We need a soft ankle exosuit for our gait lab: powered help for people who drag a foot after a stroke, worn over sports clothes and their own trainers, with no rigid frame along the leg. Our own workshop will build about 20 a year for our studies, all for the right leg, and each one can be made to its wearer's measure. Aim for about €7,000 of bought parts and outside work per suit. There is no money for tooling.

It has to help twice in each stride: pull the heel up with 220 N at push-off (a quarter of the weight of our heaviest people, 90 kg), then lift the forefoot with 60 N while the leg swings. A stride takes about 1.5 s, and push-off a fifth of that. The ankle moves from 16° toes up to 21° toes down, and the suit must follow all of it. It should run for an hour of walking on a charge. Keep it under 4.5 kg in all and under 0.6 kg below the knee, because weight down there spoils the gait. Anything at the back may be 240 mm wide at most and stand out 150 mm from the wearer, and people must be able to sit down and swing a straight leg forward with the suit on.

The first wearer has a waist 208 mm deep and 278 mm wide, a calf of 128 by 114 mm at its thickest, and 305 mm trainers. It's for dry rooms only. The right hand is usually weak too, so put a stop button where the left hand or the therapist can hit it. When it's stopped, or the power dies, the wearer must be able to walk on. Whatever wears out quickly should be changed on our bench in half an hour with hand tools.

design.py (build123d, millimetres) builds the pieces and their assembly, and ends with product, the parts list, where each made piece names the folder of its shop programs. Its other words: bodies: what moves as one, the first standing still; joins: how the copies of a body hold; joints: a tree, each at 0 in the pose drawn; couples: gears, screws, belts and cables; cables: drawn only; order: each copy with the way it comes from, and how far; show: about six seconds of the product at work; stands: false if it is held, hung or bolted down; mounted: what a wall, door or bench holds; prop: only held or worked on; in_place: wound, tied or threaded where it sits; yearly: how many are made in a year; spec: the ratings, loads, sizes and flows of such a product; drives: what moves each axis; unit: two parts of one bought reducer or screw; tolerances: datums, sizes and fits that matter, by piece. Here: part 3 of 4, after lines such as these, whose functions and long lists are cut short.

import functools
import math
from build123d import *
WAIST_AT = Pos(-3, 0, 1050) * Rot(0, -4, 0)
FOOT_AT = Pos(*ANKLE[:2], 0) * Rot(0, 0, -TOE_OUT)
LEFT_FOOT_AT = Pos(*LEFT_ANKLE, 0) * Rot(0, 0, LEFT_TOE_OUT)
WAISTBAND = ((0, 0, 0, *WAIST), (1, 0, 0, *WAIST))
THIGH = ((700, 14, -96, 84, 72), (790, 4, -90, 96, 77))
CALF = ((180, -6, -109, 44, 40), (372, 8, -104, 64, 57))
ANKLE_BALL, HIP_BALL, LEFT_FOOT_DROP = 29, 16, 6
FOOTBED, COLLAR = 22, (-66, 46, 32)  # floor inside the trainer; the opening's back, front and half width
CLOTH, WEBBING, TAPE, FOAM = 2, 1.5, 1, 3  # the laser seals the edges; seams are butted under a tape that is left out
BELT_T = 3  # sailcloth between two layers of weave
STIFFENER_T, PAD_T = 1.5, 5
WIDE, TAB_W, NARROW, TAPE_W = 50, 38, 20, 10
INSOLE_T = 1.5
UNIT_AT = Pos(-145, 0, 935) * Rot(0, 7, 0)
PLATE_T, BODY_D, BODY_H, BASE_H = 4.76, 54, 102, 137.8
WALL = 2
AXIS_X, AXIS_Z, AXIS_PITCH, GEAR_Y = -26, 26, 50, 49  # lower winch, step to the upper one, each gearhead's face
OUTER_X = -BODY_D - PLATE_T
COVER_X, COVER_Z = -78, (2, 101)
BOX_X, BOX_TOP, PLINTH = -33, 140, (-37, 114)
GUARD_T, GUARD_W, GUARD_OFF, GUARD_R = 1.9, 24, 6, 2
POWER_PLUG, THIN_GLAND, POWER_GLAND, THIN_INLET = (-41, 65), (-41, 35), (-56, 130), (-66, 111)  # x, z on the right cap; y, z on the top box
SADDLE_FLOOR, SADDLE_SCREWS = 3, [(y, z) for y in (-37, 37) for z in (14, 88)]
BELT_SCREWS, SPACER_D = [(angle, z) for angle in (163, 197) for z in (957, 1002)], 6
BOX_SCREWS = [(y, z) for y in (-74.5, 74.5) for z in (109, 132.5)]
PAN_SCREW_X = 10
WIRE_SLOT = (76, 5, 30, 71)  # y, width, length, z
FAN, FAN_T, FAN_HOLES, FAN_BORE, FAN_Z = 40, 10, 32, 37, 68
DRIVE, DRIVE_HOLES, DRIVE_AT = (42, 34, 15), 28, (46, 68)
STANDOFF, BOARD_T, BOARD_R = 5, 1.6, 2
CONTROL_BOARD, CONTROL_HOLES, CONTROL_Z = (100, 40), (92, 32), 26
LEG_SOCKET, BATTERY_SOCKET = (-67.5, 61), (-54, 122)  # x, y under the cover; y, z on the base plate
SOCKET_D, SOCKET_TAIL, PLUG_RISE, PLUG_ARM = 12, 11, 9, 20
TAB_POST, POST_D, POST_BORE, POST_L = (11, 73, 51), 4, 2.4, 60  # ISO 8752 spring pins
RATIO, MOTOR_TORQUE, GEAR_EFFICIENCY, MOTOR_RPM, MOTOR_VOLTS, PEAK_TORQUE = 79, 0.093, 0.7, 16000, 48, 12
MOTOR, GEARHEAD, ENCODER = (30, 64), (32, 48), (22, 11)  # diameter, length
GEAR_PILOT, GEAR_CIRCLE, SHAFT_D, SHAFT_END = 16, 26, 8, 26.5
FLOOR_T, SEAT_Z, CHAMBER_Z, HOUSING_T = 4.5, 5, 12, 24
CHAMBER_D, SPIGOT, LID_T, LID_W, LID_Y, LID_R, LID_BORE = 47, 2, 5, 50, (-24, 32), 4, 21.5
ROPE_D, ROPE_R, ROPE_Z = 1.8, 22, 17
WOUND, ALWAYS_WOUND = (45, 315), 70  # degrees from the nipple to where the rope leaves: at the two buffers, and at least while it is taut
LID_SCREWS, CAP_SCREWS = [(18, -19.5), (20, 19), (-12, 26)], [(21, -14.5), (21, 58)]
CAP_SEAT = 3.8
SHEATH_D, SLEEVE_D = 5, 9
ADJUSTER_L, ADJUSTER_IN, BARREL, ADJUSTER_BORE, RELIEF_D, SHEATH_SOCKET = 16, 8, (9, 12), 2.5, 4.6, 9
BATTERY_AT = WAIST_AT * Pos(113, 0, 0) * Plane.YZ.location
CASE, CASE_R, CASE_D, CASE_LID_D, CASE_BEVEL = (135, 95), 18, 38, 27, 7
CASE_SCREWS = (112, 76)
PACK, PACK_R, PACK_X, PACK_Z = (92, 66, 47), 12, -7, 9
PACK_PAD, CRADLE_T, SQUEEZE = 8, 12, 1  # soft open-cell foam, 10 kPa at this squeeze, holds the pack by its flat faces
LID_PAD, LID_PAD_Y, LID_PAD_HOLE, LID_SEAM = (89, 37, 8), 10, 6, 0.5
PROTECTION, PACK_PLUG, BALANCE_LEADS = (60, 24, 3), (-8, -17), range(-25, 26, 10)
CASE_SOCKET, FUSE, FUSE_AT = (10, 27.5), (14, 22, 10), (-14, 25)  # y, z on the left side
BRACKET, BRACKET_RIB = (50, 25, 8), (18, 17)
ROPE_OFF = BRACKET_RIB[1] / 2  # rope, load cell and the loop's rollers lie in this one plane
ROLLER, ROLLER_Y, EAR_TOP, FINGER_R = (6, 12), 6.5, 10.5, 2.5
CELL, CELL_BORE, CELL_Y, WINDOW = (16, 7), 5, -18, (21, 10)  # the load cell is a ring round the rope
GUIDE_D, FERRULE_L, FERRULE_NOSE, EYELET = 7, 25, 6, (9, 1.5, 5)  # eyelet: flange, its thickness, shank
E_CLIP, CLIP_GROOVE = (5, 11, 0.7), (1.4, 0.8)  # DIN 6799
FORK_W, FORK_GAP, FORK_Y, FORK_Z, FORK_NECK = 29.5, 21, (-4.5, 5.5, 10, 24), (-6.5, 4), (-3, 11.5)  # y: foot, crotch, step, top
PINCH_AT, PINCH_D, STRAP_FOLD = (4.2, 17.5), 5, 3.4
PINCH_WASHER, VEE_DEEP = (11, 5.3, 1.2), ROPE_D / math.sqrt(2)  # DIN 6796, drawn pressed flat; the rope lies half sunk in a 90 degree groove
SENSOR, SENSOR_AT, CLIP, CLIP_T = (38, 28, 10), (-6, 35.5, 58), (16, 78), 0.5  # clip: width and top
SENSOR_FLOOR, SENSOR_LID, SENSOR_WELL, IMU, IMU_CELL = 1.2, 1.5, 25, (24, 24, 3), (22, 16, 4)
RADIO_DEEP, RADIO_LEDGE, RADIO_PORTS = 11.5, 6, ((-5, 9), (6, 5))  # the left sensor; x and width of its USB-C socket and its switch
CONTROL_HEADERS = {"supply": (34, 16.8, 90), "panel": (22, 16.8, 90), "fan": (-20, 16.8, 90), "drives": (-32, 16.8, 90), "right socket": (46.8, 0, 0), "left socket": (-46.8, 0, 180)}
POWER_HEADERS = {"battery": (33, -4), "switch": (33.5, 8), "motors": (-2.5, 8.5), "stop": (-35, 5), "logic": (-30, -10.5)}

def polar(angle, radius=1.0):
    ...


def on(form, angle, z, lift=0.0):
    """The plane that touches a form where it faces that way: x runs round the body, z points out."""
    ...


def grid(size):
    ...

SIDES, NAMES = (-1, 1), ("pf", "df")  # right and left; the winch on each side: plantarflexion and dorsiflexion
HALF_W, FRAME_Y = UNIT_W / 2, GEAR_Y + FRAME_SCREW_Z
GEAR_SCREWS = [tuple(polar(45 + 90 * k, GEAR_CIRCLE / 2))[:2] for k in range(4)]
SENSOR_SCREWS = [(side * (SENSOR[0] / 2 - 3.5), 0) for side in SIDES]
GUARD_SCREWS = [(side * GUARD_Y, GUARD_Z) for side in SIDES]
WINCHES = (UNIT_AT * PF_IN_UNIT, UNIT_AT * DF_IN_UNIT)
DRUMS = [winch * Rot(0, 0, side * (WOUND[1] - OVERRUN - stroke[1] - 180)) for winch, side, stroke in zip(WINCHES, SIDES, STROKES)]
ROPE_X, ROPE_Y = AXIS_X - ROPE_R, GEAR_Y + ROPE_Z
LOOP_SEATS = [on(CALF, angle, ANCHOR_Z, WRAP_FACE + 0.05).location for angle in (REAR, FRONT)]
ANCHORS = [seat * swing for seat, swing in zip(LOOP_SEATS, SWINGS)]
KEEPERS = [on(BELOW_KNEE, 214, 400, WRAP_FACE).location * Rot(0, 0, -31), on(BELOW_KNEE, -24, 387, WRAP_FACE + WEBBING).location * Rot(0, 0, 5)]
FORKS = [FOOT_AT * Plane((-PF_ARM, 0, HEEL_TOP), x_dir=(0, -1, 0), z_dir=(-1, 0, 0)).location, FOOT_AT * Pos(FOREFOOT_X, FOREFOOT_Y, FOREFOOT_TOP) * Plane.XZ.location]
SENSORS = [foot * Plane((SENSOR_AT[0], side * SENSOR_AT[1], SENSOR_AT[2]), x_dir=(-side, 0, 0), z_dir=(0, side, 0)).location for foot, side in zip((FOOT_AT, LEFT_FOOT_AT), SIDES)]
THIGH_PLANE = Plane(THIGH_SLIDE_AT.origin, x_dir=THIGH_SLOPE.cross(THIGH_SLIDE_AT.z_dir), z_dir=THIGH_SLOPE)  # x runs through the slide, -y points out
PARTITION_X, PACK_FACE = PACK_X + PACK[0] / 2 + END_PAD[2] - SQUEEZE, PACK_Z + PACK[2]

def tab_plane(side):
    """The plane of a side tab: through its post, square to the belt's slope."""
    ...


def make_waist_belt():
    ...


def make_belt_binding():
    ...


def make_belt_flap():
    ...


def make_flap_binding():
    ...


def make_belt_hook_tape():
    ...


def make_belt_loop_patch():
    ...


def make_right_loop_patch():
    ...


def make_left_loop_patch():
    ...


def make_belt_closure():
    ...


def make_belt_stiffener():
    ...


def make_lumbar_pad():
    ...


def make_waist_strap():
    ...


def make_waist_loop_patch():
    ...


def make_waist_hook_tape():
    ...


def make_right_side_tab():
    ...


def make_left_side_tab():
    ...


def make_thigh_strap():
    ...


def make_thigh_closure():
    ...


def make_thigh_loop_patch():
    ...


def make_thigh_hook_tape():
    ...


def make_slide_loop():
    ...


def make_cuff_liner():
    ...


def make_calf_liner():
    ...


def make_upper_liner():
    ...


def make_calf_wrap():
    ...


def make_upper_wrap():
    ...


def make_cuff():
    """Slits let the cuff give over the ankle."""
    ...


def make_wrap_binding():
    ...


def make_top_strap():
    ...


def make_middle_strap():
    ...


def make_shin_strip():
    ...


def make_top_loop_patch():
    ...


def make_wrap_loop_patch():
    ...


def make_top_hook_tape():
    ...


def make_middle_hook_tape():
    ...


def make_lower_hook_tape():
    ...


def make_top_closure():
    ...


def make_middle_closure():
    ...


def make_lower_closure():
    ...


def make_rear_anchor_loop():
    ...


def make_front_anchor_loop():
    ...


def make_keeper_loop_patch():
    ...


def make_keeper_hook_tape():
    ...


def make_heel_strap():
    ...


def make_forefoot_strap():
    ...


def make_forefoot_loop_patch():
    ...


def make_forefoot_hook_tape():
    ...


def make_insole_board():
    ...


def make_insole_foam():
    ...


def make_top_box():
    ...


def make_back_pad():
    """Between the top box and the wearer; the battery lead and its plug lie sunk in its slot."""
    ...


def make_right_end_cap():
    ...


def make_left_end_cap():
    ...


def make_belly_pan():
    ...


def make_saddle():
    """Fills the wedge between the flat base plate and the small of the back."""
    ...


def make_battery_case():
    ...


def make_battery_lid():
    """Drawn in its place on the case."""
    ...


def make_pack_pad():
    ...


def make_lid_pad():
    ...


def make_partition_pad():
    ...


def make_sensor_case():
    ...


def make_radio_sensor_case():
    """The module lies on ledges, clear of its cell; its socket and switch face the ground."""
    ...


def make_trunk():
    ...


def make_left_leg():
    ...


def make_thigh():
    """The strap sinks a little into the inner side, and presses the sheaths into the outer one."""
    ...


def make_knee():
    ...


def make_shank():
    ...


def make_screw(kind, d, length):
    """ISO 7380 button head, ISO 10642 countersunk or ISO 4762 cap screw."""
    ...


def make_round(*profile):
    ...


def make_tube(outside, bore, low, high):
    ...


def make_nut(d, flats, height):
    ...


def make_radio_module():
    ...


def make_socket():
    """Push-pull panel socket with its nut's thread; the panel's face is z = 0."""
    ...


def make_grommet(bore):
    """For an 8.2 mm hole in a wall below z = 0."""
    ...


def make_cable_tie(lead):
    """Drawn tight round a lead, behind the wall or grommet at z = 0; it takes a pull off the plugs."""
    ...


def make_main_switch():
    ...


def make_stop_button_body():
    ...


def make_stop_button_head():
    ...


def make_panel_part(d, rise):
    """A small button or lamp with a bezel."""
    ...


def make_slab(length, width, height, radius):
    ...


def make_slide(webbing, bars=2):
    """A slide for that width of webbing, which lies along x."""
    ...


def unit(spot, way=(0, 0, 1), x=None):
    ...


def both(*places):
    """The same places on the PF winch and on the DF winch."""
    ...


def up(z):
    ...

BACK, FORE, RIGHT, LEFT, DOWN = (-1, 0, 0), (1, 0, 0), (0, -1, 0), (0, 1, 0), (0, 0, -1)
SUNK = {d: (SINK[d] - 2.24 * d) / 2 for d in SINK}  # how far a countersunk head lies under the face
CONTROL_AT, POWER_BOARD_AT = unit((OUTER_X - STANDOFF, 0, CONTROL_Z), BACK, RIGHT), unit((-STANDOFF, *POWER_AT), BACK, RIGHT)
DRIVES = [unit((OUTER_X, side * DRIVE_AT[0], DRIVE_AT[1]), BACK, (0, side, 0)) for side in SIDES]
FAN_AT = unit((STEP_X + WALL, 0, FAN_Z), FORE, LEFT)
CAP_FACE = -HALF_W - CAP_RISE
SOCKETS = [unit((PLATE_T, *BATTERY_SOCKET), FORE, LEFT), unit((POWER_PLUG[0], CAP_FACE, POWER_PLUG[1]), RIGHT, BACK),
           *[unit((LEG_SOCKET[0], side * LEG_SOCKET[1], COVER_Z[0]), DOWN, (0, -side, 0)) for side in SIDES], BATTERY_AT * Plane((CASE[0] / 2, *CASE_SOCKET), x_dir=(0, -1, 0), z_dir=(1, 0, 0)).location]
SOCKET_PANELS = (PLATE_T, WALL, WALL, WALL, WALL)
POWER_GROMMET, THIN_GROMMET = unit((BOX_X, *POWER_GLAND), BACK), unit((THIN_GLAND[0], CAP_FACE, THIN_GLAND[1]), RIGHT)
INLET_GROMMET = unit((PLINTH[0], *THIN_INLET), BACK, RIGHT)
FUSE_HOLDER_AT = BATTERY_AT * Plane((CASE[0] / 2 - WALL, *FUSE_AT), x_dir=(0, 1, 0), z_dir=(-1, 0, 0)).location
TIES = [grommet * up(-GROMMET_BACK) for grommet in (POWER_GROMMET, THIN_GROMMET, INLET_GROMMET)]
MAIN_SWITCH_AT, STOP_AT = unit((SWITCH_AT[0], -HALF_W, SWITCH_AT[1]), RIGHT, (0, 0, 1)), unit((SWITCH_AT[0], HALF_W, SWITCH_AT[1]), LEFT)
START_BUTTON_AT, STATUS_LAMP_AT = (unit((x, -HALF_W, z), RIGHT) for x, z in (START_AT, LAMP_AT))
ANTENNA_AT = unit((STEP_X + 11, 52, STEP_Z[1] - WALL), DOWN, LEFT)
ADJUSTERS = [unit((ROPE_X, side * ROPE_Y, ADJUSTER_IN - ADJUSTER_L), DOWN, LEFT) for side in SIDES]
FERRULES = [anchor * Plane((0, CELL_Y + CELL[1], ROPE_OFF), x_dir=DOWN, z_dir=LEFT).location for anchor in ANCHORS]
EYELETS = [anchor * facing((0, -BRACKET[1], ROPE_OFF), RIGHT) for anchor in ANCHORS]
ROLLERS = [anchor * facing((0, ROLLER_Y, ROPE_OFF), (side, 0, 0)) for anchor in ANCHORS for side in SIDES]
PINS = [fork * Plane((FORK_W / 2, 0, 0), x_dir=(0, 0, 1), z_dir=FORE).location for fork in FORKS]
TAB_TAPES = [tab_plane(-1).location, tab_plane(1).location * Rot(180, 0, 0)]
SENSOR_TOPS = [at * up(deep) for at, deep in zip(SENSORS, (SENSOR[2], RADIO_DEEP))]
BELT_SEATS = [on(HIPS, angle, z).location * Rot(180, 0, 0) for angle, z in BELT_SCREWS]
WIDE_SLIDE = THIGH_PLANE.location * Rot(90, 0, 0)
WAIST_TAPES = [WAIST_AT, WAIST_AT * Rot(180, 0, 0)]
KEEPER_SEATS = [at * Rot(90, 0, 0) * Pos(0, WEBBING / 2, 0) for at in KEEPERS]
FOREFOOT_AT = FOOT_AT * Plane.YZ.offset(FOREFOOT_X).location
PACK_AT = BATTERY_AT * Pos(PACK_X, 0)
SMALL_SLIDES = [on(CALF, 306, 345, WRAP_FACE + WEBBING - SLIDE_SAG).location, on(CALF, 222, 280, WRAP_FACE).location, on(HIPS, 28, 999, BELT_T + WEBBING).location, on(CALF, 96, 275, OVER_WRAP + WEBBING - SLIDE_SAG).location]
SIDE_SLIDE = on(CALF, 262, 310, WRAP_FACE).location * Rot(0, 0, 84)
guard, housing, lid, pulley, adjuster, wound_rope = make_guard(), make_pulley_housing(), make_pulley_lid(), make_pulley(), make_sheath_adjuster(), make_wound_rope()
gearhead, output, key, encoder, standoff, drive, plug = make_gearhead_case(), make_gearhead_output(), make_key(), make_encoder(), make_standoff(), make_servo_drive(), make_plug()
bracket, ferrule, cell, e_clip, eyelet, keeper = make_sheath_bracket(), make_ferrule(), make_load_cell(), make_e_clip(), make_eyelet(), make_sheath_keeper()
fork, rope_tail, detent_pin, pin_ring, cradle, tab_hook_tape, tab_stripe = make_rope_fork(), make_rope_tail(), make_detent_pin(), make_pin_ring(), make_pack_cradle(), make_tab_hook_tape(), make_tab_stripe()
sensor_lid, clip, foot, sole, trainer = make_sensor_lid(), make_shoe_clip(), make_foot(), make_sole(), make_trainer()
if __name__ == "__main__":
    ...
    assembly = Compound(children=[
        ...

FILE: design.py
        STATUS_LAMP_AT * make_panel_part(6, 2),  # Status lamp-1
        *[at * up(-WALL - 2) * make_nut(d, d + 2, 2) for at, d in [(START_BUTTON_AT, 7)]],  # Start button nut
        *[at * up(-WALL - 2) * make_nut(d, d + 2, 2) for at, d in [(STATUS_LAMP_AT, 6)]],  # Status lamp nut
        ANTENNA_AT * make_slab(40, 8, 0.6, 1),  # Antenna-1
        *[UNIT_AT * Pos(0, y, 0) * Plane.XZ.location * guard for y, z in GUARD_SCREWS],  # Guard
        *[unit((COVER_X - GUARD_OFF - GUARD_T, y, z), BACK) * make_screw("button", 3, 5) for y, z in GUARD_SCREWS],  # Guard screw
        UNIT_AT * make_top_box(),  # Top box-1
        *[unit((PLATE_T - SUNK[3], y, z), FORE) * make_screw("sunk", 3, 10) for y, z in BOX_SCREWS],  # Box screw
        *[unit((COVER_X - GUARD_OFF, y, z), BACK) * make_tube(4, 3, -5, 0) for y, z in GUARD_SCREWS],  # Insert
        *[unit((0, y, z), FORE) * make_tube(4, 3, -5, 0) for y, z in BOX_SCREWS],  # Insert
        *[BATTERY_AT * Pos(x, y, CASE_D) * make_tube(4, 3, -5, 0) for x, y in grid(CASE_SCREWS)],  # Insert
        MAIN_SWITCH_AT * make_main_switch(),  # Main switch-1
        STOP_AT * make_stop_button_body(),  # Emergency stop button body-1
        STOP_AT * make_stop_button_head(),  # Emergency stop button head-1
        STOP_AT * make_tube(20, 16, -WALL - 4, -WALL),  # Emergency stop button nut-1
        WINCHES[0] * make_right_end_cap(),  # Right end cap-1
        WINCHES[1] * make_left_end_cap(),  # Left end cap-1
        *[at * make_screw("button", 3, 8) for at in both(*[Pos(x, y, z + CAP_SEAT) for (x, y), z in zip(CAP_SCREWS, (HOUSING_T + LID_T, HOUSING_T))])],  # Cap screw
        UNIT_AT * make_belly_pan(),  # Belly pan-1
        *[unit((AXIS_X + PAN_SCREW_X, side * FRAME_Y, -3), DOWN) * make_screw("button", 3, 8) for side in SIDES],  # Pan screw
        *[at * make_socket() for at in SOCKETS[::4]],  # Power socket
        SOCKETS[1] * make_socket(),  # Motor socket-1
        SOCKETS[2] * make_socket(),  # Rear sensor socket-1
        SOCKETS[3] * make_socket(),  # Front sensor socket-1
        *[at * up(-panel - 2.5) * make_tube(14, SOCKET_D, 0, 2.5) for at, panel in zip(SOCKETS, SOCKET_PANELS)],  # Socket nut
        *[at * plug for at in SOCKETS[::4]],  # Power plug
        SOCKETS[1] * plug,  # Motor plug-1
        SOCKETS[2] * plug,  # Rear sensor plug-1
        SOCKETS[3] * plug,  # Front sensor plug-1
        POWER_GROMMET * make_grommet(5),  # Grommet-1
        *[at * make_grommet(3) for at in (THIN_GROMMET, INLET_GROMMET)],  # Small grommet
        TIES[0] * make_cable_tie(5),  # Cable tie-1
        *[at * make_cable_tie(3) for at in TIES[1:]],  # Small cable tie
        unit((PLATE_T, 0, BATTERY_SOCKET[1]), FORE, LEFT) * make_back_pad(),  # Back pad-1
        UNIT_AT * make_saddle(),  # Saddle-1
        *[unit((PLATE_T + SADDLE_FLOOR, y, z), FORE) * make_tube(9, 4.3, 0, 0.5) for y, z in SADDLE_SCREWS],  # Saddle wave washer
        *[unit((PLATE_T + SADDLE_FLOOR + 0.5, y, z), FORE) * make_screw("button", 4, 8) for y, z in SADDLE_SCREWS],  # Saddle screw
        *[at * up(-BELT_T - 0.1) * make_tube(5, 4, -6, 0) for at in BELT_SEATS],  # Saddle insert
        *[at * make_tube(SPACER_D, 4.3, -BELT_T, 0) for at in BELT_SEATS],  # Belt spacer
        *[at * up(STIFFENER_T + 0.04) * make_screw("button", 4, 10) for at in BELT_SEATS],  # Belt screw
        *[tab_plane(side).location * make_tube(POST_D, POST_BORE, 3 - POST_L / 2, 3 + POST_L / 2) for side in SIDES],  # Strap post
        Pos() * make_waist_belt(),  # Waist belt-1
        Pos() * make_belt_binding(),  # Belt binding-1
        Pos() * make_belt_flap(),  # Belt flap-1
        Pos() * make_flap_binding(),  # Flap binding-1
        Pos() * make_belt_hook_tape(),  # Belt hook tape-1
        Pos() * make_belt_loop_patch(),  # Belt loop patch-1
        Pos() * make_right_loop_patch(),  # Right loop patch-1
        Pos() * make_left_loop_patch(),  # Left loop patch-1
        Pos() * make_belt_closure(),  # Belt closure-1
        Pos() * make_belt_stiffener(),  # Belt stiffener-1
        Pos() * make_lumbar_pad(),  # Lumbar pad-1
        tab_plane(-1).location * make_right_side_tab(),  # Right side tab-1
        tab_plane(1).location * make_left_side_tab(),  # Left side tab-1
        *[at * tab_hook_tape for at in TAB_TAPES],  # Tab hook tape
        *[at * tab_stripe for at in TAB_TAPES],  # Tab stripe
        WAIST_AT * make_waist_strap(),  # Waist strap-1
        *[at * make_waist_loop_patch() for at in WAIST_TAPES],  # Waist loop patch
        *[at * make_waist_hook_tape() for at in WAIST_TAPES],  # Waist hook tape
        WIDE_SLIDE * make_slide(WIDE),  # Wide slide-1
        *[at * make_slide(TAB_W) for at in SMALL_SLIDES],  # Narrow slide
        SIDE_SLIDE * make_slide(TAB_W, 3),  # Three-bar slide-1
        BATTERY_AT * make_battery_case(),  # Battery case-1
        BATTERY_AT * make_battery_lid(),  # Battery lid-1
        *[BATTERY_AT * Pos(x, y, CASE_D + 11) * make_screw("cap", 3, 16) for x, y in grid(CASE_SCREWS)],  # Battery screw
        PACK_AT * up(WALL) * make_pack_pad(),  # Pack pad-1
        BATTERY_AT * Plane((PARTITION_X, 0, PACK_Z + PACK[2] / 2), x_dir=LEFT, z_dir=BACK).location * make_partition_pad(),  # Partition pad-1
        *[BATTERY_AT * up(PACK_Z + k * CRADLE_T) * cradle for k in range(2)],  # Pack cradle
        BATTERY_AT * Pos(0, LID_PAD_Y, PACK_FACE - SQUEEZE) * make_lid_pad(),  # Lid pad-1
        PACK_AT * up(PACK_Z) * make_slab(*PACK, PACK_R),  # Battery pack-1
        PACK_AT * Plane((0, PACK[1] / 2, PACK_Z + PACK[2] / 2), x_dir=FORE, z_dir=LEFT).location * make_slab(*PROTECTION, 2),  # Pack protection board-1
        FUSE_HOLDER_AT * make_slab(*FUSE, 2),  # Fuse holder-1
        BATTERY_AT * Pos(*PACK_PLUG, PACK_FACE) * make_slab(10, 16, 5, 1),  # Pack plug-1
        Pos() * make_thigh_strap(),  # Thigh strap-1
        THIGH_PLANE.location * make_thigh_closure(),  # Thigh closure-1
        THIGH_PLANE.location * make_thigh_hook_tape(),  # Thigh hook tape-1
        Pos() * make_thigh_loop_patch(),  # Thigh loop patch-1
        THIGH_PLANE.location * make_slide_loop(),  # Slide loop-1
        Pos() * make_calf_liner(),  # Calf liner-1
        Pos() * make_cuff_liner(),  # Cuff liner-1
        Pos() * make_upper_liner(),  # Upper liner-1
        Pos() * make_calf_wrap(),  # Calf wrap-1
        Pos() * make_upper_wrap(),  # Upper wrap-1
        Pos() * make_cuff(),  # Cuff-1
        Pos() * make_wrap_binding(),  # Wrap binding-1
        Pos() * make_top_strap(),  # Top strap-1
        Pos() * make_middle_strap(),  # Middle strap-1
        Pos() * make_middle_closure(),  # Middle closure-1

        Pos() * make_lower_closure(),  # Lower closure-1
        Pos() * make_top_closure(),  # Top closure-1
        Pos() * make_shin_strip(),  # Shin strip-1
        Pos() * make_top_loop_patch(),  # Top loop patch-1
        Pos() * make_wrap_loop_patch(),  # Wrap loop patch-1
        Pos() * make_top_hook_tape(),  # Top hook tape-1
        Pos() * make_middle_hook_tape(),  # Middle hook tape-1
        Pos() * make_lower_hook_tape(),  # Lower hook tape-1
        LOOP_SEATS[0] * Rot(0, -90, 0) * make_rear_anchor_loop(),  # Rear anchor loop-1
        LOOP_SEATS[1] * Rot(0, -90, 0) * make_front_anchor_loop(),  # Front anchor loop-1
        *[at * keeper for at in KEEPER_SEATS],  # Sheath keeper
        *[at * make_keeper_loop_patch() for at in KEEPER_SEATS],  # Keeper loop patch
        *[at * make_keeper_hook_tape() for at in KEEPER_SEATS],  # Keeper hook tape
        *[at * bracket for at in ANCHORS],  # Sheath bracket
        *[at * up(-CELL[1]) * cell for at in FERRULES],  # Load cell
        *[at * ferrule for at in FERRULES],  # Ferrule
        *[at * up(CLIP_GROOVE[0] + 0.05) * e_clip for at in FERRULES],  # Ferrule clip
        *[at * eyelet for at in EYELETS],  # Rope eyelet
        *[at * up(BRACKET_RIB[0] / 2 + 0.05) * make_tube(ROLLER[0], 3.2, 0, ROLLER[1]) for at in ROLLERS],  # Loop roller
        *[at * up(BRACKET[0] / 2) * make_screw("button", 3, 20) for at in ROLLERS],  # Roller screw with thread lock
        FOOT_AT * up(FOOTBED + WEBBING) * make_insole_board(),  # Insole board-1
        FOOT_AT * up(FOOTBED + WEBBING + INSOLE_T) * make_insole_foam(),  # Insole foam-1
        FOOT_AT * Plane.XZ.location * make_heel_strap(),  # Heel strap-1
        FOREFOOT_AT * make_forefoot_strap(),  # Forefoot strap-1
        FOREFOOT_AT * make_forefoot_loop_patch(),  # Forefoot loop patch-1
        FOREFOOT_AT * make_forefoot_hook_tape(),  # Forefoot hook tape-1
        *[at * fork for at in FORKS],  # Rope fork
        *[at * rope_tail for at in FORKS],  # Rope tail
        *[at * Pos(*PINCH_AT, ROPE_D / 2) * make_tube(*PINCH_WASHER[:2], 0, PINCH_WASHER[2]) for at in FORKS],  # Pinch washer
        *[at * Pos(*PINCH_AT, ROPE_D / 2 + PINCH_WASHER[2]) * make_screw("button", PINCH_D, 8) for at in FORKS],  # Pinch screw
        *[at * detent_pin for at in PINS],  # Detent pin
        *[at * pin_ring for at in PINS],  # Detent pin ring
        SENSORS[0] * make_sensor_case(),  # Sensor case-1
        SENSORS[1] * make_radio_sensor_case(),  # Radio sensor case-1
        *[at * clip for at in SENSORS],  # Shoe clip
        *[at * up(-SENSOR_LID) * sensor_lid for at in SENSOR_TOPS],  # Sensor lid
        SENSORS[0] * up(SENSOR_FLOOR) * make_slab(*IMU, 1),  # Inertial sensor-1
        SENSORS[1] * up(RADIO_LEDGE) * make_radio_module(),  # Radio inertial sensor-1
        SENSORS[1] * Pos(0, -1, SENSOR_FLOOR) * make_slab(*IMU_CELL, 1),  # Sensor cell-1
        *[at * Pos(x, y) * make_round((0, -6.5), (0.4, -6.5), (2.2, -4.7), (2.2, 0), (4.2, 0), (4.2, 1), (2.8, 1.8), (0, 1.8)) for at in SENSOR_TOPS for x, y in SENSOR_SCREWS],  # Sensor screw
        Pos() * make_trunk(),  # Wearer trunk-1
        Pos() * make_left_leg(),  # Wearer left leg-1
        Pos() * make_thigh(),  # Wearer thigh-1
        Pos() * make_knee(),  # Wearer knee-1
        Pos() * make_shank(),  # Wearer shank-1
        *[at * foot for at in (FOOT_AT, LEFT_FOOT_AT * up(-LEFT_FOOT_DROP))],  # Wearer foot
        *[at * trainer for at in (FOOT_AT, LEFT_FOOT_AT)],  # Trainer upper
        *[at * sole for at in (FOOT_AT, LEFT_FOOT_AT)],  # Trainer sole
    ])


# ---- Cables
def point(place, spot=(0, 0, 0)):
    return (place * Pos(*spot)).position


def heading(place, way=(0, 0, 1)):
    return [round(v, 5) for v in (point(place, way) - point(place)).normalized()]


def via(place, spot=(0, 0, 0), way=None, body="pelvis"):
    return body, point(place, spot), way and heading(place, way)


def inside(*spots):
    """Points in the drive unit: x, y, z, and the way where it matters."""
    return [via(UNIT_AT, spot[:3], spot[3] if len(spot) > 3 else None) for spot in spots]


def cable(d, finish, *stops):
    through = []
    for k, (body, spot, way) in enumerate(stops):
        if not way:
            before, after = stops[max(k - 1, 0)][1], stops[min(k + 1, len(stops) - 1)][1]
            way = ((spot - before).normalized() if k else Vector()) + ((after - spot).normalized() if k < len(stops) - 1 else Vector())
        through.append([body, [round(v, 2) for v in spot], [round(v, 3) for v in Vector(way).normalized()]])
    return {"d": d, "finish": finish, "through": through}


def over(form, angle, z, lift, body):
    return body, on(form, angle, z, lift).origin, None


def control_header(name, leaving):
    x, y, angle = CONTROL_HEADERS[name]
    return via(CONTROL_AT, (x + 3 * polar(angle).X, y + 3 * polar(angle).Y, BOARD_T + 2.2), tuple(polar(angle, 1 if leaving else -1)))


def power_header(name, leaving):
    return via(POWER_BOARD_AT, (*POWER_HEADERS[name], BOARD_T + 7), (0, 0, 1 if leaving else -1))


def drive_header(k, outer, y, leaving):
    return via(DRIVES[k], ((DRIVE[0] / 2 - 4) * (1 if outer else -1), y, DRIVE[2]), (0, 0, 1 if leaving else -1))


def motor_leads(k):
    """Phases, and encoder with Hall sensors, of winch k; the motor's tail lies at the unit's far end."""
    side, at, tail = -SIDES[k], WINCHES[k], -GEARHEAD[1] - MOTOR[1]
    slot_z = WIRE_SLOT[3] if k else BODY_H - WIRE_SLOT[3]
    leads = []
    for d, finish, start, shift in ((2.5, "red plastic", (0, -13, tail), -9 * side), (2, "grey plastic", (0, 0, tail - ENCODER[1]), -3 * side)):
        z = slot_z + shift
        rise = [(-68, side * 73, 50 + shift / 3)] if not k else []
        leads.append(cable(d, finish, via(at, start, DOWN), *inside((-36, side * 84, z, BACK), (-BODY_D, side * WIRE_SLOT[0], z, BACK), (OUTER_X - 1, side * WIRE_SLOT[0], z, BACK), *rise,
                                                                  (-84, side * 70, DRIVE_AT[1] + shift / 2 - 3)), drive_header(1 - k, True, shift / 2, False)))
    return leads


LYING = SLEEVE_D / 2 + 0.3
OUT_OF_PLUG, UPWARD = (PLUG_ARM, 0, PLUG_RISE), (0, 0, 1)
KEPT = [via(keeper, (0, 0, LYING + WEBBING), (0, -1, 0), "shank") for keeper in KEEPERS]
CUFF_TOP = via(Pos(-24, -173, 458), way=(-3, 6, -7), body="shank")
# The sheaths are 810 and 905 long. Their slack bows out beside the knee: a straight leg swung forward takes 770 of the rear one, and sitting 880 of the front one.
SHEATHS = [
    [via(ADJUSTERS[0], (0, 0, BARREL[1]), UPWARD), via(Pos(-169, -79, 863)), via(Pos(-104, -109, 798)), *[over(THIGH, angle, z, -LYING, "thigh") for angle, z in ((-145, 766), (-132, 743), (-122, 720))],
     via(Pos(-3, -220, 667), body="thigh"), via(Pos(10, -265, 611), body="thigh"), via(Pos(0, -242, 539), body="shank"), CUFF_TOP,
     KEPT[0], via(Pos(-72, -117, 354), body="shank"), via(FERRULES[0], (0, 0, FERRULE_L), DOWN, "shank")],
    [via(ADJUSTERS[1], (0, 0, BARREL[1]), UPWARD), via(Pos(-186, 21, 866)), via(Pos(-159, -50, 828)), via(Pos(-121, -107, 802)), *[over(THIGH, angle, z, -LYING, "thigh") for angle, z in ((-129, 772), (-108, 748), (-92, 722))],
     via(Pos(64, -214, 666), body="thigh"), via(Pos(90, -247, 603), body="thigh"), via(Pos(92, -222, 524), body="shank"),
     KEPT[1], via(FERRULES[1], (0, 0, FERRULE_L), DOWN, "shank")],
]
ROPE_STARTS = [[via(drum * Rot(0, 0, -side * ALWAYS_WOUND), (ROPE_R, 0, ROPE_Z), (0, -side, 0), f"{name} pulley"), via(at, (-ROPE_R, 0, ROPE_Z), (0, side, 0)), *inside((ROPE_X, side * ROPE_Y, z - 24, DOWN))]
               for at, drum, name, side, z in zip(WINCHES, DRUMS, NAMES, SIDES, (AXIS_Z, AXIS_Z + AXIS_PITCH))]
SLEEVED = [[via(SOCKETS[2 + k], OUT_OF_PLUG, FORE), *inside((-60, side * 33, -16), (-50, side * 48, -26)), via(ADJUSTERS[k], (0, 0, BARREL[1] + 26), UPWARD), *SHEATHS[k][1:SHEATHS[k].index(KEPT[k]) + 1]]
           for k, side in enumerate(SIDES)]
CELL_LEAD = (0, CELL_Y + CELL[1] / 2, ROPE_OFF + CELL[0] / 2)
ROUND_WAIST = [via(WAIST_AT, tuple(on(WAISTBAND, angle, z, lift).origin)) for angle, z, lift in ((62, -12, 11), (90, -8, 7.5), (120, 0, 7.5), (150, 10, 6.5), (166, 12, 5))]

# Supply and wiring:
#   Pack, 44.4 V (50.4 full), 10 A: protection board, pack plug, 10 A fuse, socket on the case (pulled to change or charge the battery), battery lead, base plate socket, power board (main switch, TVS).
#   Motor rail, 44.4 V, 8 A peak (the motors pull in turn): two high-side switches in series on the power board, each behind its own contact of the stop button. ENABLE holds one and the 10 ms watchdog's ALIVE
#     the other; the controller tries each alone at start-up, through SENSE, and always gives ENABLE last, which ramps the rail up. A chopper burns what the motors feed back above 54 V. Then thick looped lead, right cap socket, DF drive, PF drive.
#     Each drive feeds its motor's three phases and reads its encoder and Hall sensors; the front one is limited to 2.5 A. There is no brake. Each winch finds its zero on its pay-out buffer at 0.5 A, with the rope slack.
#   5 V, 0.6 A: converter on the power board, thin lead (with ENABLE, ALIVE and SENSE), controller; it feeds the fan, the right shoe sensor and the 3.3 V regulator. The lead's small plug passes both slit grommets' holes.
#   3.3 V, 0.4 A: microcontroller with radio (the antenna plugs into the module), CAN transceiver (both drives, right shoe sensor), both load cells and their amplifiers, start button and lamp.
#   Each load cell's lead runs in its sheath's sleeve to a socket under the cover; the shoe sensor's runs with the front one. The left shoe sensor has its own cell and radio.
# The leads of buttons, lamp, switch, fan, antenna and right cap are cut 60 mm longer than drawn and folded, so that a cover can be laid aside
# The sheaths are lined with PTFE, which runs on through adjuster and ferrule; adhesive heat-shrink holds their ends there; the shoe sensor's lead is glued into its case
# The controller counts strides, and asks for a new heel rope after 25,000 (8 to 10 hours) and a new front rope after 200,000: under half of the mean life at full pull in a worn sheath.
# A rope is changed with only end cap and pulley lid off: its plain end is pushed down the sheath, its nipple dropped in with the drum's notch turned to the rope way, and the drum turned back between its stops.
CABLES = [
    *[cable(SLEEVE_D, "black plastic", *sheath) for sheath in SHEATHS],
    cable(SLEEVE_D + 2.5, "black plastic", CUFF_TOP, via(KEEPERS[0], (0, 9, LYING + WEBBING), RIGHT, "shank")),  # heat-shrink over the end of the rear sleeve
    *[cable(ROPE_D, "stainless steel", *start, *sheath, via(eyelet, (0, 0, EYELET[1]), UPWARD, "shank"), via(fork, (0, FORK_Y[3], 0), RIGHT, "foot"))
      for start, sheath, eyelet, fork in zip(ROPE_STARTS, SHEATHS, EYELETS, FORKS)],
    cable(3, "red plastic", via(BATTERY_AT, (PACK_PLUG[0], PACK_PLUG[1] - 8, PACK_FACE + 2.5), (0, -1, 0)), via(BATTERY_AT, (4, -37, PACK_FACE + 1), (1, 0, 0)), via(BATTERY_AT, (30, -37, PACK_FACE + 1), (1, 0, 0)),
          via(BATTERY_AT, (52, -26, PACK_FACE + 1)), via(FUSE_HOLDER_AT, (-4, -FUSE[1] / 2, FUSE[2] / 2), LEFT)),
    cable(2.5, "red plastic", via(FUSE_HOLDER_AT, (4, -FUSE[1] / 2, FUSE[2] / 2), RIGHT), via(BATTERY_AT, (59, -1, 49), LEFT), via(SOCKETS[4], (0, -3.5, -SOCKET_TAIL - 1), LEFT)),
    cable(2.5, "red plastic", via(PACK_AT, (PROTECTION[0] / 2, PACK[1] / 2 + 1.5, PACK_Z + (PACK[2] + PROTECTION[1]) / 2 - 3), FORE), via(BATTERY_AT, (40, 34.5, PACK_FACE + 1)), via(BATTERY_AT, (50, 16, PACK_FACE + 3), RIGHT), via(BATTERY_AT, (50, -10, PACK_FACE + 3), RIGHT),
          via(PACK_AT, (38, -25, PACK_FACE + 1.3), BACK)),
    cable(5, "black plastic", via(SOCKETS[4], OUT_OF_PLUG, FORE), via(BATTERY_AT, (91, -27, 17)), *ROUND_WAIST, *inside((PLATE_T + PLUG_RISE + 2, 15, BATTERY_SOCKET[1] - 2, RIGHT)), via(SOCKETS[0], OUT_OF_PLUG, BACK)),
    cable(2.5, "red plastic", via(SOCKETS[0], (0, 0, -SOCKET_TAIL - 2), DOWN), *inside((-22, -43, 117, LEFT)), power_header("battery", False)),
    cable(2.5, "red plastic", via(MAIN_SWITCH_AT, (3.5, 0, -17), DOWN), *inside((-22, -50, 124), (-23, -39, 128, LEFT)), power_header("switch", False)),
    cable(2, "yellow plastic", via(STOP_AT, (0, 4, -34), DOWN), *inside((-27.5, 36, 130, RIGHT), (-27.5, 22, 131, RIGHT), (-27, 16, 125, DOWN), (-26, 22, 119, LEFT), (-24, 31, 123, LEFT)), power_header("stop", False)),
    cable(2.5, "red plastic", power_header("motors", True), *inside((-26, -6, 133, RIGHT), (-18, -44, 134, RIGHT)), via(TIES[0], (0, 0, -2.5), UPWARD)),
    cable(5, "black plastic", via(TIES[0], (0, 0, -2.5), UPWARD), via(POWER_GROMMET, (0, 0, 4), UPWARD), *inside((-82, -72, 118), (-105, -90, 94, DOWN), (-88, CAP_FACE - PLUG_RISE, 69)), via(SOCKETS[1], OUT_OF_PLUG, BACK)),
    cable(3, "dark grey plastic", power_header("logic", True), *inside((-25, 10, 109, RIGHT), (-18, -54, 110, RIGHT), (BOX_X + WALL + 2, *THIN_INLET, BACK), (PLINTH[0] - 3, *THIN_INLET, BACK), (-54, -80, 108), (-44, -93, 96), (-24, -93, 80),
                                                                     (-9, -90, 56, DOWN), (-20, -99, 39, BACK)), via(THIN_GROMMET, (0, 0, 3), DOWN), via(THIN_GROMMET, (0, 0, -4.5), DOWN)),
    cable(2, "dark grey plastic", via(THIN_GROMMET, (0, 0, -4.5), DOWN), *inside((-41, -79.4, 42, UPWARD), (-44, -81, 55), (-BODY_D, -WIRE_SLOT[0], 61, BACK), (OUTER_X - 1, -WIRE_SLOT[0], 61, BACK), (-70, -66, 54), (-72, -44, 55, LEFT)),
          control_header("supply", False)),
    cable(2.5, "red plastic", via(SOCKETS[1], (3.5, 0, -SOCKET_TAIL - 1), (1, 0, 0)), *inside((-BODY_D, -WIRE_SLOT[0], 65, BACK), (OUTER_X - 1, -WIRE_SLOT[0], 65, BACK), (-84, -68, 58), (-88, -42, 60, LEFT)), drive_header(0, False, 6, False)),
    cable(2.5, "red plastic", drive_header(0, False, 2, True), *inside((-83, -19, 66, LEFT), (-83, 19, 66, LEFT)), drive_header(1, False, -2, False)),
    cable(1.5, "blue plastic", drive_header(0, False, -6, True), *inside((-80, -21, 74, LEFT), (-80, 21, 74, LEFT)), drive_header(1, False, 6, False)),
    cable(1.5, "blue plastic", control_header("drives", True), *inside((-74, 31, 53), (-81, 30, 57, UPWARD)), drive_header(1, False, -7, False)),
    *motor_leads(0),
    *motor_leads(1),
    cable(1.5, "red plastic", via(FAN_AT, (10, -17, FAN_T), UPWARD), *inside((-74, 17, 54, FORE)), control_header("fan", False)),
    *[cable(1, finish, via(START_BUTTON_AT, (0, core, -10), DOWN), *inside((-92, -50, 76 + core), (-84, -26, 56 + core), (-74, -22 + core, 54, FORE)), control_header("panel", False))
      for finish, core in (("green plastic", 1), ("black plastic", -1))],
    *[cable(1, finish, via(STATUS_LAMP_AT, (0, core, -10), DOWN), *inside((-72, -30, 83 + core, LEFT), (-70, -21 + core, 70, DOWN)), control_header("panel", False))
      for finish, core in (("red plastic", 1), ("black plastic", -1))],
    cable(1.1, "grey plastic", via(ANTENNA_AT, (-20, 0, 0.6), (-1, 0, 0)), *inside((-80, 24, 80), (-74, 8, 50, DOWN)), via(CONTROL_AT, (-4, 12, BOARD_T + 3.6), (0, -1, 0))),
    *[cable(2, "grey plastic", via(SOCKETS[2 + k], (0, 0, -SOCKET_TAIL - 2), DOWN), *inside((-72.5, side * 56, 33, UPWARD), (-72.5, side * 63, 43, (0, side, 0)), (-69, side * 70, 35, DOWN), (-66, side * 61, CONTROL_Z, (0, -side, 0))),
            control_header(name, False)) for k, (name, side) in enumerate(zip(("right socket", "left socket"), SIDES))],
    *[cable(2.5, "black plastic", *lead, via(anchor, (12, 42, bow), RIGHT, "shank"), via(anchor, (0, CELL_LEAD[1] + 8, CELL_LEAD[2] + 8), RIGHT, "shank"), via(anchor, CELL_LEAD, DOWN, "shank"))
      for lead, anchor, bow in zip(SLEEVED, ANCHORS, (17, 26))],
    cable(2.5, "black plastic", *SLEEVED[1], over(CALF, -38, 358, 11, "shank"), over(CALF, -48, 322, 10, "shank"), over(CALF, -58, 295, 8, "shank"), over(CALF, -86, 250, 8, "shank"), over(CALF, -102, 190, 9, "shank"),
          via(SENSORS[0], (10, SENSOR[1] / 2 + 14, 5), (0, -1, 0), "foot"), via(SENSORS[0], (10, 11, 5), (0, -1, 0), "foot")),
    *[cable(1.5, "red plastic", via(PACK_AT, (x, (PACK[1] + PROTECTION[2]) / 2, PACK_Z + (PACK[2] + PROTECTION[1]) / 2), UPWARD), via(PACK_AT, (x - 3, PACK[1] / 2 + 1, PACK_FACE + 0.5)),
            via(PACK_AT, (x - 8, PACK[1] / 2 - 3.5, PACK_FACE + 0.8), (-1, -1, 0))) for x in BALANCE_LEADS],  # each taps two cells
    *[cable(1, finish, via(SENSORS[1], (x, IMU_CELL[1] / 2 - 1, 3), LEFT), via(SENSORS[1], (x, IMU_CELL[1] / 2 + 0.8, RADIO_LEDGE), UPWARD)) for finish, x in (("red plastic", -4), ("black plastic", -1))],
]


# ---- The product
def copies(name, *numbers):
    return [f"{name}-{n}" for n in numbers]


def several(name, first, last):
    return copies(name, *range(first, last + 1))


def made(name, material, finish):
    return {name: {"folder": name.lower().replace(" ", "_"), "material": material, "finish": finish}}


def bought(what, material, finish, grams, **more):
    return {"bought": what, "material": material, "finish": finish, "grams": grams, **more}


def thread(d, pitch, start, end, male=False):
    return {"male": male, "d": d, "pitch": pitch, "from": list(start), "to": list(end)}


def put(names, place=None, way=(0, 0, 1), travel=30):
    return {"put": [names] if isinstance(names, str) else names, **({"from": heading(place, way), "travel": travel} if place is not None else {})}


def laid(*names, how="wound"):
    return [{"put": [name], "in_place": how} for name in names]


def group(name, *steps):
    return {"group": name, "steps": list(steps)}


def hinge(name, on_body, moves, place, way=(0, 0, 1), **more):
    return {"name": name, "type": "hinge", "on": on_body, "moves": moves, "at": list(point(place)), "axis": heading(place, way), **more}


def winch_steps(k):
    at, n = WINCHES[k], k + 1
    one = lambda *names: [f"{name}-{n}" for name in names]
    return [
        group(f"gearmotor {n}", put(one("Gearhead case", "Gearhead output", "Motor stator", "Motor rotor", "Motor encoder")), put(one("Shaft key"), DRUMS[k], FORE, 10)),
        group(f"drum {n}", put(one("Pulley")), put(one("Housing bearing outer ring", "Housing bearing inner ring"), at, DOWN, 12), put(one("Lid bearing outer ring", "Lid bearing inner ring"), at, travel=12),
              put(one("Stop pin"), at, travel=12)),
        group(f"lid {n}", put(one("Pulley lid")), put(several("Stop buffer", 2 * k + 1, 2 * k + 2), at, DOWN, 12)),
        group(f"winch {n}", put(one("Pulley housing")), put(one("Dowel"), at, FORE, 12), put(f"@gearmotor {n}", at, DOWN, 35), put(several("Gearhead screw with thread lock", 4 * k + 1, 4 * k + 4), at),
              put(f"@drum {n}", at), put(one("Pulley washer"), at), put(one("Pulley screw with thread lock"), at), *laid(*one("Wound rope")),
              put(f"@lid {n}", at), put(several("Lid screw", 3 * k + 1, 3 * k + 3), at)),
    ]


def plugged(part):
    return [f"Power {part}-1", *[f"{name} {part}-1" for name in ("Motor", "Rear sensor", "Front sensor")], f"Power {part}-2"]


def socket_steps(n):
    return [put(plugged("socket")[n - 1], SOCKETS[n - 1], travel=16), put(f"Socket nut-{n}", SOCKETS[n - 1], DOWN, 12)]


def anchor_steps(k):
    at, n = ANCHORS[k], k + 1
    rollers = [step for m in (2 * k + 1, 2 * k + 2) for step in (put(f"Loop roller-{m}", at, LEFT, 15), put(f"Roller screw with thread lock-{m}", ROLLERS[m - 1]))]
    return group(f"anchor {n}", put(f"Sheath bracket-{n}"), put(f"Rope eyelet-{n}", at, RIGHT, 10), put(f"Load cell-{n}", at), put(f"Ferrule-{n}", at, LEFT, 35), put(f"Ferrule clip-{n}", at, travel=20), *rollers)


def fork_steps(k):
    at, n = FORKS[k], k + 1
    return group(f"fork {n}", put(f"Rope fork-{n}"), *laid(f"Rope tail-{n}"), put(f"Pinch washer-{n}", at, travel=10), put(f"Pinch screw-{n}", at, travel=15))


def sensor_steps(k, case, *modules):
    at, n = SENSORS[k], k + 1
    return group(f"sensor {n}", put(case), *[put(module, at) for module in modules], put(f"Sensor lid-{n}", at), put(several("Sensor screw", 2 * k + 1, 2 * k + 2), at), put(f"Shoe clip-{n}", at, DOWN))


RATED_TORQUE = round(MOTOR_TORQUE * RATIO * GEAR_EFFICIENCY, 1)
GEARMOTOR = f"gearmotor, {PEAK_TORQUE} N m peak, {RATED_TORQUE} N m continuous: four-pole brushless motor 30 x 64, 48 V 200 W, Hall sensors, 500-line encoder, high-power planetary gearbox 32 mm, {RATIO}:1"
ROPE = f"bare stainless wire rope {ROPE_D} mm, 7 x 19, greased, 2.1 kN, with one swaged nipple and an end cap"
DETENT_PIN = "detent pin 5 x 30 with ring, stainless, 12 kN double shear"
STOP_BUTTON = "latching mushroom stop button for a 16 mm hole, twist release, 2 NC, 5 A"
PACK_NAME = "lithium polymer battery 44.4 V 1.7 Ah, with protection board, thermistor and XT30 plug"
CONNECTORS = {"Power": "key G, 2 pins, 60 V 15 A", "Motor": "key A, 2 pins, 60 V 15 A", "Rear sensor": "key B, 8 pins", "Front sensor": "key C, 8 pins"}
WEARER, TRAINER = "the wearer, in shirt and shorts", "trainer, 305 mm"
BLACK_CLOTH, BELT_CLOTH, WEBBING_BLACK = "#222426 fabric", "#303334 fabric", "#151618 fabric"
ON_THIGH = ["Thigh strap", "Thigh loop patch", "Thigh hook tape", "Slide loop", "Thigh closure"]
ON_FOREFOOT, KEEPER_PIECES = ["Forefoot strap", "Forefoot loop patch", "Forefoot hook tape"], ["Sheath keeper", "Keeper loop patch", "Keeper hook tape"]
LOOP_PATCHES = ["Belt loop patch", "Right loop patch", "Left loop patch", "Top loop patch", "Wrap loop patch", "Waist loop patch", "Thigh loop patch", "Keeper loop patch", "Forefoot loop patch"]
HOOK_TAPES = ["Belt hook tape", "Tab hook tape", "Top hook tape", "Middle hook tape", "Lower hook tape", "Waist hook tape", "Thigh hook tape", "Keeper hook tape", "Forefoot hook tape"]
ON_CALF = ["Calf liner", "Cuff liner", "Upper liner", "Calf wrap", "Upper wrap", "Cuff", "Wrap binding", "Top strap", "Middle strap", "Shin strip", "Top loop patch", "Wrap loop patch",
           *[f"{where} {part}" for where in ("Top", "Middle", "Lower") for part in ("hook tape", "closure")]]
LOOPS = ["Rear anchor loop", "Front anchor loop"]
ANCHOR_PIECES = [*KEEPER_PIECES, "Sheath bracket", "Load cell", "Ferrule", "Ferrule clip", "Rope eyelet"]
FORK_PIECES = ["Rope fork", "Rope tail", "Pinch washer", "Pinch screw", "Detent pin", "Detent pin ring"]
TURNING = ["Pulley", "Stop pin", "Wound rope", "Gearhead output", "Shaft key", "Housing bearing inner ring", "Lid bearing inner ring", "Pulley washer", "Pulley screw with thread lock"]

product = {
    "name": "Soft ankle exosuit",
    "yearly": 20,
    "pieces": {
        **made("Base plate", "aluminium 6061-T6", "aluminium"),
        **made("Outer plate", "aluminium 6061-T6", "aluminium"),
        **made("Pulley housing", "aluminium 6061-T6", "black anodised"),
        **made("Pulley lid", "aluminium 6061-T6", "black anodised"),
        **made("Pulley", "aluminium 7075-T6", "aluminium"),
        **made("Stop buffer", "rubber", "#d9862b rubber"),  # polyurethane sheet, 95 Shore A
        **made("Sheath adjuster", "aluminium 7075-T6", "black anodised"),
        **made("Guard", "aluminium 5052-H32", "aluminium"),
        **made("Sheath bracket", "aluminium 6061-T6", "aluminium"),
        **made("Ferrule", "aluminium 7075-T6", "black anodised"),
        **made("Rope fork", "aluminium 7075-T6", "black anodised"),
        **made("Rear cover", "PA12", "#1b1d1f plastic"),
        **made("Top box", "PA12", "#26292b plastic"),
        **made("Right end cap", "PA12", "#1b1d1f plastic"),
        **made("Left end cap", "PA12", "#1b1d1f plastic"),
        **made("Belly pan", "PA12", "#4d5a6b plastic"),
        **made("Saddle", "PA12", "#eef2ec plastic"),
        **made("Sensor case", "PA12", "#341517 plastic"),
        **made("Radio sensor case", "PA12", "#341517 plastic"),
        **made("Sensor lid", "PA12", "#341517 plastic"),
        **made("Battery case", "PETG", "#dce8e6 plastic"),
        **made("Battery lid", "PETG", "clear"),
        **made("Controller board", "FR4", "green"),
        **made("Power board", "FR4", "green"),
        **made("Belt stiffener", "PP", "black plastic"),
        **made("Insole board", "PP", "black plastic"),
        **made("Insole foam", "foam", "#3a62b0 foam"),
        **made("Lid pad", "foam", "white foam"),
        **{key: value for name in ("Lumbar pad", "Calf liner", "Cuff liner", "Upper liner", "Back pad", "Pack pad", "Partition pad", "Pack cradle") for key, value in made(name, "foam", "#2a2d33 foam").items()},
        **{key: value for name in ("Waist belt", "Belt flap", "Flap binding", "Right side tab", "Left side tab", "Tab stripe") for key, value in made(name, "fabric", BELT_CLOTH).items()},
        **{key: value for name in ("Calf wrap", "Upper wrap", "Cuff", "Belt binding", "Top strap") for key, value in made(name, "fabric", BLACK_CLOTH).items()},
        **{key: value for name in ("Belt closure", "Waist strap", "Thigh strap", "Thigh closure", "Slide loop", "Wrap binding", "Shin strip", "Middle strap", "Top closure", "Middle closure", "Lower closure", *LOOPS, "Sheath keeper", "Heel strap", "Forefoot strap")
           for key, value in made(name, "fabric", WEBBING_BLACK).items()},
        **{key: value for name in LOOP_PATCHES + HOOK_TAPES for key, value in made(name, "fabric", WEBBING_BLACK).items()},  # cut from nylon hook-and-loop sheet
        "Gearhead case": bought(GEARMOTOR, "steel", "bright steel", 120, threads=[thread(3, 0.5, (x, y, 0), (x, y, -7)) for x, y in GEAR_SCREWS]),
        "Gearhead output": bought(GEARMOTOR, "steel", "bright steel", 93, threads=[thread(4, 0.7, (0, 0, SHAFT_END), (0, 0, SHAFT_END - 9))]),
        "Motor stator": bought(GEARMOTOR, "steel", "bright steel", 230),
        "Motor rotor": bought(GEARMOTOR, "steel", "bright steel", 70),
        "Motor encoder": bought(GEARMOTOR, "PA6", "black plastic", 10),
        "Shaft key": bought("parallel key DIN6885 A 2 x 2 x 20, steel C45", "steel C45", "bright steel", 0.6),
        "Wound rope": bought(ROPE, "stainless steel 304", "stainless steel", 1.1),
        "Rope tail": bought(ROPE, "stainless steel 304", "stainless steel", 0.5),
        "Stop pin": bought("hardened dowel pin 5 m6 x 12, steel, ISO 8734", "hardened steel, 60 HRC", "ground steel", 1.8),
        "Housing bearing outer ring": {"bought": "BEARING 6805"},
        "Housing bearing inner ring": {"bought": "BEARING 6805"},
        "Lid bearing outer ring": {"bought": "BEARING 6802"},
        "Lid bearing inner ring": {"bought": "BEARING 6802"},
        "Pulley washer": bought("large or penny washer ISO7093 M4, 12 x 1, zinc steel", "steel", "zinc steel", 0.8),
        "Dowel": {"bought": "ISO2338 3x8"},
        "Saddle wave washer": {"bought": "DIN137 M4"},
        "Lock nut": {"bought": "ISO4035 M6"},
        "Insert": {"bought": "INSERT M3x5"},
        "Saddle insert": {"bought": "INSERT M4x6"},
        **{name: {"bought": "ISO10642 M3x10"} for name in ("Gearhead screw with thread lock", "Lid screw", "Box screw")},
        **{name: {"bought": "ISO7380 M3x8", "finish": "blackened steel"} for name in ("Drive screw", "Cover screw", "Fan screw", "Cap screw", "Pan screw")},
        **{name: {"bought": "ISO7380 M3x5"} for name in ("Board screw", "Guard screw")},
        **{name: {"bought": "ISO7380 M4x8"} for name in ("Pulley screw with thread lock", "Saddle screw")},
        # Frame, lid, drive and belt screws also get medium thread lock.
        "Frame screw": {"bought": "ISO10642 M4x10"},
        "Belt screw": {"bought": "ISO7380 M4x10"},
        "Battery screw": {"bought": "ISO4762 M3x16", "finish": "blackened steel"},
        "Roller screw with thread lock": {"bought": "ISO7380 M3x20"},
        "Loop roller": bought("round spacer for M3, 6 x 12, plain, aluminium", "aluminium", "aluminium", 0.7),
        "Ferrule clip": {"bought": "DIN6799 5"},
        "Pinch screw": {"bought": "ISO7380 M5x8", "finish": "zinc steel"},  # with thread lock, at 4 N m: its 4 kN hold 950 N of pull on a greased rope
        "Pinch washer": bought("conical spring washer DIN 6796 for M5, 11 x 1.2", "spring steel", "zinc steel", 0.7),
        "Detent pin": bought(DETENT_PIN, "stainless steel 304", "stainless steel", 7),
        "Detent pin ring": bought(DETENT_PIN, "stainless steel 304", "stainless steel", 0.89),
        "Sensor screw": {"bought": "TAPPING 2.2x6.5"},
        "Standoff": bought("male-female hexagon standoff M3 x 5 + 4, brass", "brass", "brass", 1.1, threads=[thread(3, 0.5, (0, 0, 0), (0, 0, -4), True), thread(3, 0.5, (0, 0, STANDOFF), (0, 0, 0.8))]),
        "Belt spacer": bought("round spacer for M4, 6 x 3, plain, brass", "brass", "brass", 0.4),
        "Strap post": bought("slotted spring pin ISO 8752 4 x 60", "spring steel", "bright steel", 3.7),
        "Servo drive": bought("brushless servo drive 12 to 60 V, 10 A, CAN, with encoder and Hall inputs", "aluminium", "dark grey paint", 35),
        "Fan frame": bought("axial fan 40 x 40 x 10, 5 V 0.5 W, M3 nuts in its frame", "PBT-GF30", "black plastic", 10, threads=[thread(3, 0.5, (x, y, 0), (x, y, FAN_T)) for x, y in grid((FAN_HOLES, FAN_HOLES))]),
        "Fan rotor": bought("axial fan 40 x 40 x 10, 5 V 0.5 W, M3 nuts in its frame", "PBT-GF30", "dark grey plastic", 7),
        "Start button": bought("panel push button 7 mm, momentary", "brass", "dark grey plastic", 3, threads=[thread(7, 0.75, (0, 0, 0), (0, 0, -10), True)]),
        "Start button nut": bought("panel nut M7 x 0.75", "brass", "nickel", 0.5, threads=[thread(7, 0.75, (0, 0, 0), (0, 0, 2))]),
        "Status lamp": bought("panel LED 6 mm, 3 V", "brass", "dark grey plastic", 2, threads=[thread(6, 0.5, (0, 0, 0), (0, 0, -10), True)]),
        "Status lamp nut": bought("panel nut M6 x 0.5", "brass", "nickel", 0.4, threads=[thread(6, 0.5, (0, 0, 0), (0, 0, 2))]),
        "Antenna": bought("self-adhesive antenna 2.4 GHz with U.FL lead", "PET", "black plastic", 1),
        "Main switch": bought("snap-in main switch, rocker, 1-pole, 60 V DC 10 A, for a 19.2 x 13 cut-out", "PA6", "black plastic", 4),
        "Emergency stop button body": bought(STOP_BUTTON, "PA6", "black plastic", 10, threads=[thread(16, 1, (0, 0, 0), (0, 0, -28), True)]),
        "Emergency stop button head": bought(STOP_BUTTON, "PA6", "red plastic", 6),
        "Emergency stop button nut": bought("fixing ring M16 x 1", "PA6", "grey plastic", 1.5, threads=[thread(16, 1, (0, 0, -WALL), (0, 0, -WALL - 4))]),
        # Each job has its own key, so no plug fits a wrong socket; the battery lead is alike at both ends.
        **{f"{job} socket": bought(f"push-pull panel socket size 1, {kind}", "brass", "nickel", 8, threads=[thread(SOCKET_D, 1, (0, 0, 0), (0, 0, -SOCKET_TAIL), True)]) for job, kind in CONNECTORS.items()},
        **{f"{job} plug": bought(f"push-pull elbow plug size 1, {kind}", "brass", "nickel" if "sensor" in job else "black paint", 16) for job, kind in CONNECTORS.items()},
        "Socket nut": bought("slotted ring nut M12 x 1", "brass", "nickel", 1, threads=[thread(SOCKET_D, 1, (0, 0, 0), (0, 0, 2.5))]),
        "Grommet": bought("rubber grommet for an 8 mm hole, 5 mm cable, 2 mm panel", "rubber", "black rubber", 0.6),
        "Small grommet": bought("slit rubber grommet for an 8 mm hole, 3 mm cable, 2 mm panel", "rubber", "dark grey rubber", 0.6),
        **{name: bought("miniature cable tie 1.8 x 71, nylon, 36 N", "PA6", "black plastic", 0.1) for name in ("Cable tie", "Small cable tie")},
        "Wide slide": bought("two-bar slide for 50 mm webbing", "acetal (POM)", "#3a3d40 plastic", 2),
        "Narrow slide": bought("two-bar slide for 38 mm webbing", "acetal (POM)", "#3a3d40 plastic", 1.5),
        "Three-bar slide": bought("three-bar slide for 38 mm webbing", "acetal (POM)", "#3a3d40 plastic", 2),
        "Fuse holder": bought("in-line fuse holder with mini blade fuse 10 A, 58 V", "PA6", "black plastic", 5),
        "Battery pack": bought(PACK_NAME, "lithium polymer", "#6b4a22 plastic", 457),
        "Pack protection board": bought(PACK_NAME, "FR4", "dark grey plastic", 18),
        "Pack plug": bought(PACK_NAME, "PA6", "#f0b060 plastic", 2),
        "Load cell": bought("through-hole load cell 445 N, 16 x 7, bore 5, 350 ohm bridge", "stainless steel 304", "stainless steel", 8),
        "Rope eyelet": bought("flanged wire-guide eyelet, polished alumina, for a 7 mm hole, bore 2.5", "ceramic", "white plastic", 0.9),
        "Shoe clip": bought("self-adhesive spring clip 16 x 34 x 0.5", "spring steel", "blackened steel", 4),
        "Inertial sensor": bought("six-axis inertial sensor module, 2000 deg/s, 5 V, CAN", "FR4", "green plastic", 3),
        "Radio inertial sensor": bought("six-axis inertial sensor module, 2000 deg/s, 3.7 V, with radio, USB-C charger and slide switch", "FR4", "green plastic", 3),
        "Sensor cell": bought("lithium polymer cell 3.7 V 110 mAh, with protection board and thermistor", "lithium polymer", "silver plastic", 2.6),
        **{name: {"bought": WEARER, "material": "foam", "finish": finish, "prop": True}
           for names, finish in ((("Wearer trunk", "Wearer thigh"), "#1c2530 fabric"), (("Wearer left leg", "Wearer knee", "Wearer shank", "Wearer foot"), "#f1f3f4 fabric")) for name in names},
        "Trainer upper": {"bought": TRAINER, "material": "leather", "finish": "#232527 leather", "prop": True, "grams": 160},
        "Trainer sole": {"bought": TRAINER, "material": "rubber", "finish": "black rubber", "prop": True, "grams": 190},
    },

    "bodies": {
        "pelvis": ["Base plate-1"],
        "thigh": [*[f"{name}-1" for name in ("Wearer thigh", "Wearer knee", *ON_THIGH)], "Wide slide-1"],
        "shank": ["Wearer shank-1", *[f"{name}-1" for name in ON_CALF + LOOPS], *[copy for name in ANCHOR_PIECES for copy in copies(name, 1, 2)],
                  *several("Loop roller", 1, 4), *several("Roller screw with thread lock", 1, 4), *copies("Narrow slide", 1, 2, 4), "Three-bar slide-1"],
        "foot": [*[f"{name}-1" for name in ("Wearer foot", "Trainer upper", "Trainer sole", "Insole board", "Insole foam", "Heel strap", *ON_FOREFOOT, "Sensor case", "Shoe clip", "Sensor lid", "Inertial sensor")],
                 *[copy for name in FORK_PIECES for copy in copies(name, 1, 2)], *copies("Sensor screw", 1, 2)],
        **{f"{name} pulley": [f"{piece}-{k + 1}" for piece in TURNING] for k, name in enumerate(NAMES)},
        **{f"{name} rotor": [f"Motor rotor-{k + 1}"] for k, name in enumerate(NAMES)},
        "fan": ["Fan rotor-1"],
        "stop button": ["Emergency stop button head-1"],
    },
    "joins": [
        *[[f"{a}-{n}", f"{b}-{n}", how] for n in (1, 2) for a, b, how in (
            ("Housing bearing inner ring", "Pulley", "press"), ("Lid bearing inner ring", "Pulley", "press"),
            ("Dowel", "Pulley housing", "press"), ("Stop pin", "Pulley", "press"), ("Wound rope", "Pulley", "linked"), ("Rope eyelet", "Sheath bracket", "glue"), ("Ferrule clip", "Ferrule", "snap"),
            ("Detent pin", "Rope fork", "snap"))],
        *[[f"Stop buffer-{n}", f"Pulley lid-{(n + 1) // 2}", "glue"] for n in range(1, 5)],
        ["Shoe clip-1", "Sensor case-1", "glue"], ["Shoe clip-2", "Radio sensor case-1", "glue"],
        # The inserts are knurled and melted in
        *[[f"Insert-{n}", owner, "press"] for owner, numbers in (("Rear cover-1", (1, 2)), ("Top box-1", range(3, 7)), ("Battery case-1", range(7, 11))) for n in numbers],
        *[[name, "Saddle-1", "press"] for name in (*several("Saddle insert", 1, 4), *copies("Strap post", 1, 2))],
        # The plugs latch in their sockets, and let go when their sleeves are pulled
        *[[plug, socket, "press"] for plug, socket in zip(plugged("plug"), plugged("socket"))],
        ["Main switch-1", "Top box-1", "snap"], ["Antenna-1", "Rear cover-1", "glue"], ["Back pad-1", "Base plate-1", "glue"], ["Lid pad-1", "Battery lid-1", "glue"],
        *[[name, "Battery case-1", "glue"] for name in ("Pack pad-1", "Partition pad-1", "Pack cradle-1", "Pack cradle-2", "Fuse holder-1")],
        ["Inertial sensor-1", "Sensor case-1", "glue"], *[[name, "Radio sensor case-1", "glue"] for name in ("Radio inertial sensor-1", "Sensor cell-1")], ["Insole foam-1", "Insole board-1", "sew"],
        # Flap, side tabs and the wrap's three closures are fast at one end, and their hook tapes grip the loop patches at the other.
        # Waist strap, thigh strap, sheath keepers and forefoot strap open and adjust in the same way.
        *[[f"{name} {tape}-{n}", strap, "sew"] for tape in ("loop patch", "hook tape")
          for name, n, strap in (("Waist", 1, "Waist strap-1"), ("Waist", 2, "Waist strap-1"), ("Keeper", 1, "Sheath keeper-1"), ("Keeper", 2, "Sheath keeper-2"), ("Forefoot", 1, "Forefoot strap-1"))],
        *[[f"{name}-1", "Waist belt-1", "sew"] for name in ("Belt binding", "Belt loop patch", "Right loop patch", "Left loop patch", "Belt closure", "Belt stiffener")],
        *[[f"{name}-1", "Belt flap-1", "sew"] for name in ("Belt closure", "Flap binding", "Belt hook tape")],
        *[[f"{name}-{n}", tab, how] for n, tab in ((1, "Right side tab-1"), (2, "Left side tab-1")) for name, how in (("Strap post", "tie"), ("Tab hook tape", "sew"), ("Tab stripe", "sew"))],
        ["Lumbar pad-1", "Belt stiffener-1", "sew"], ["Narrow slide-3", "Belt closure-1", "sew"],
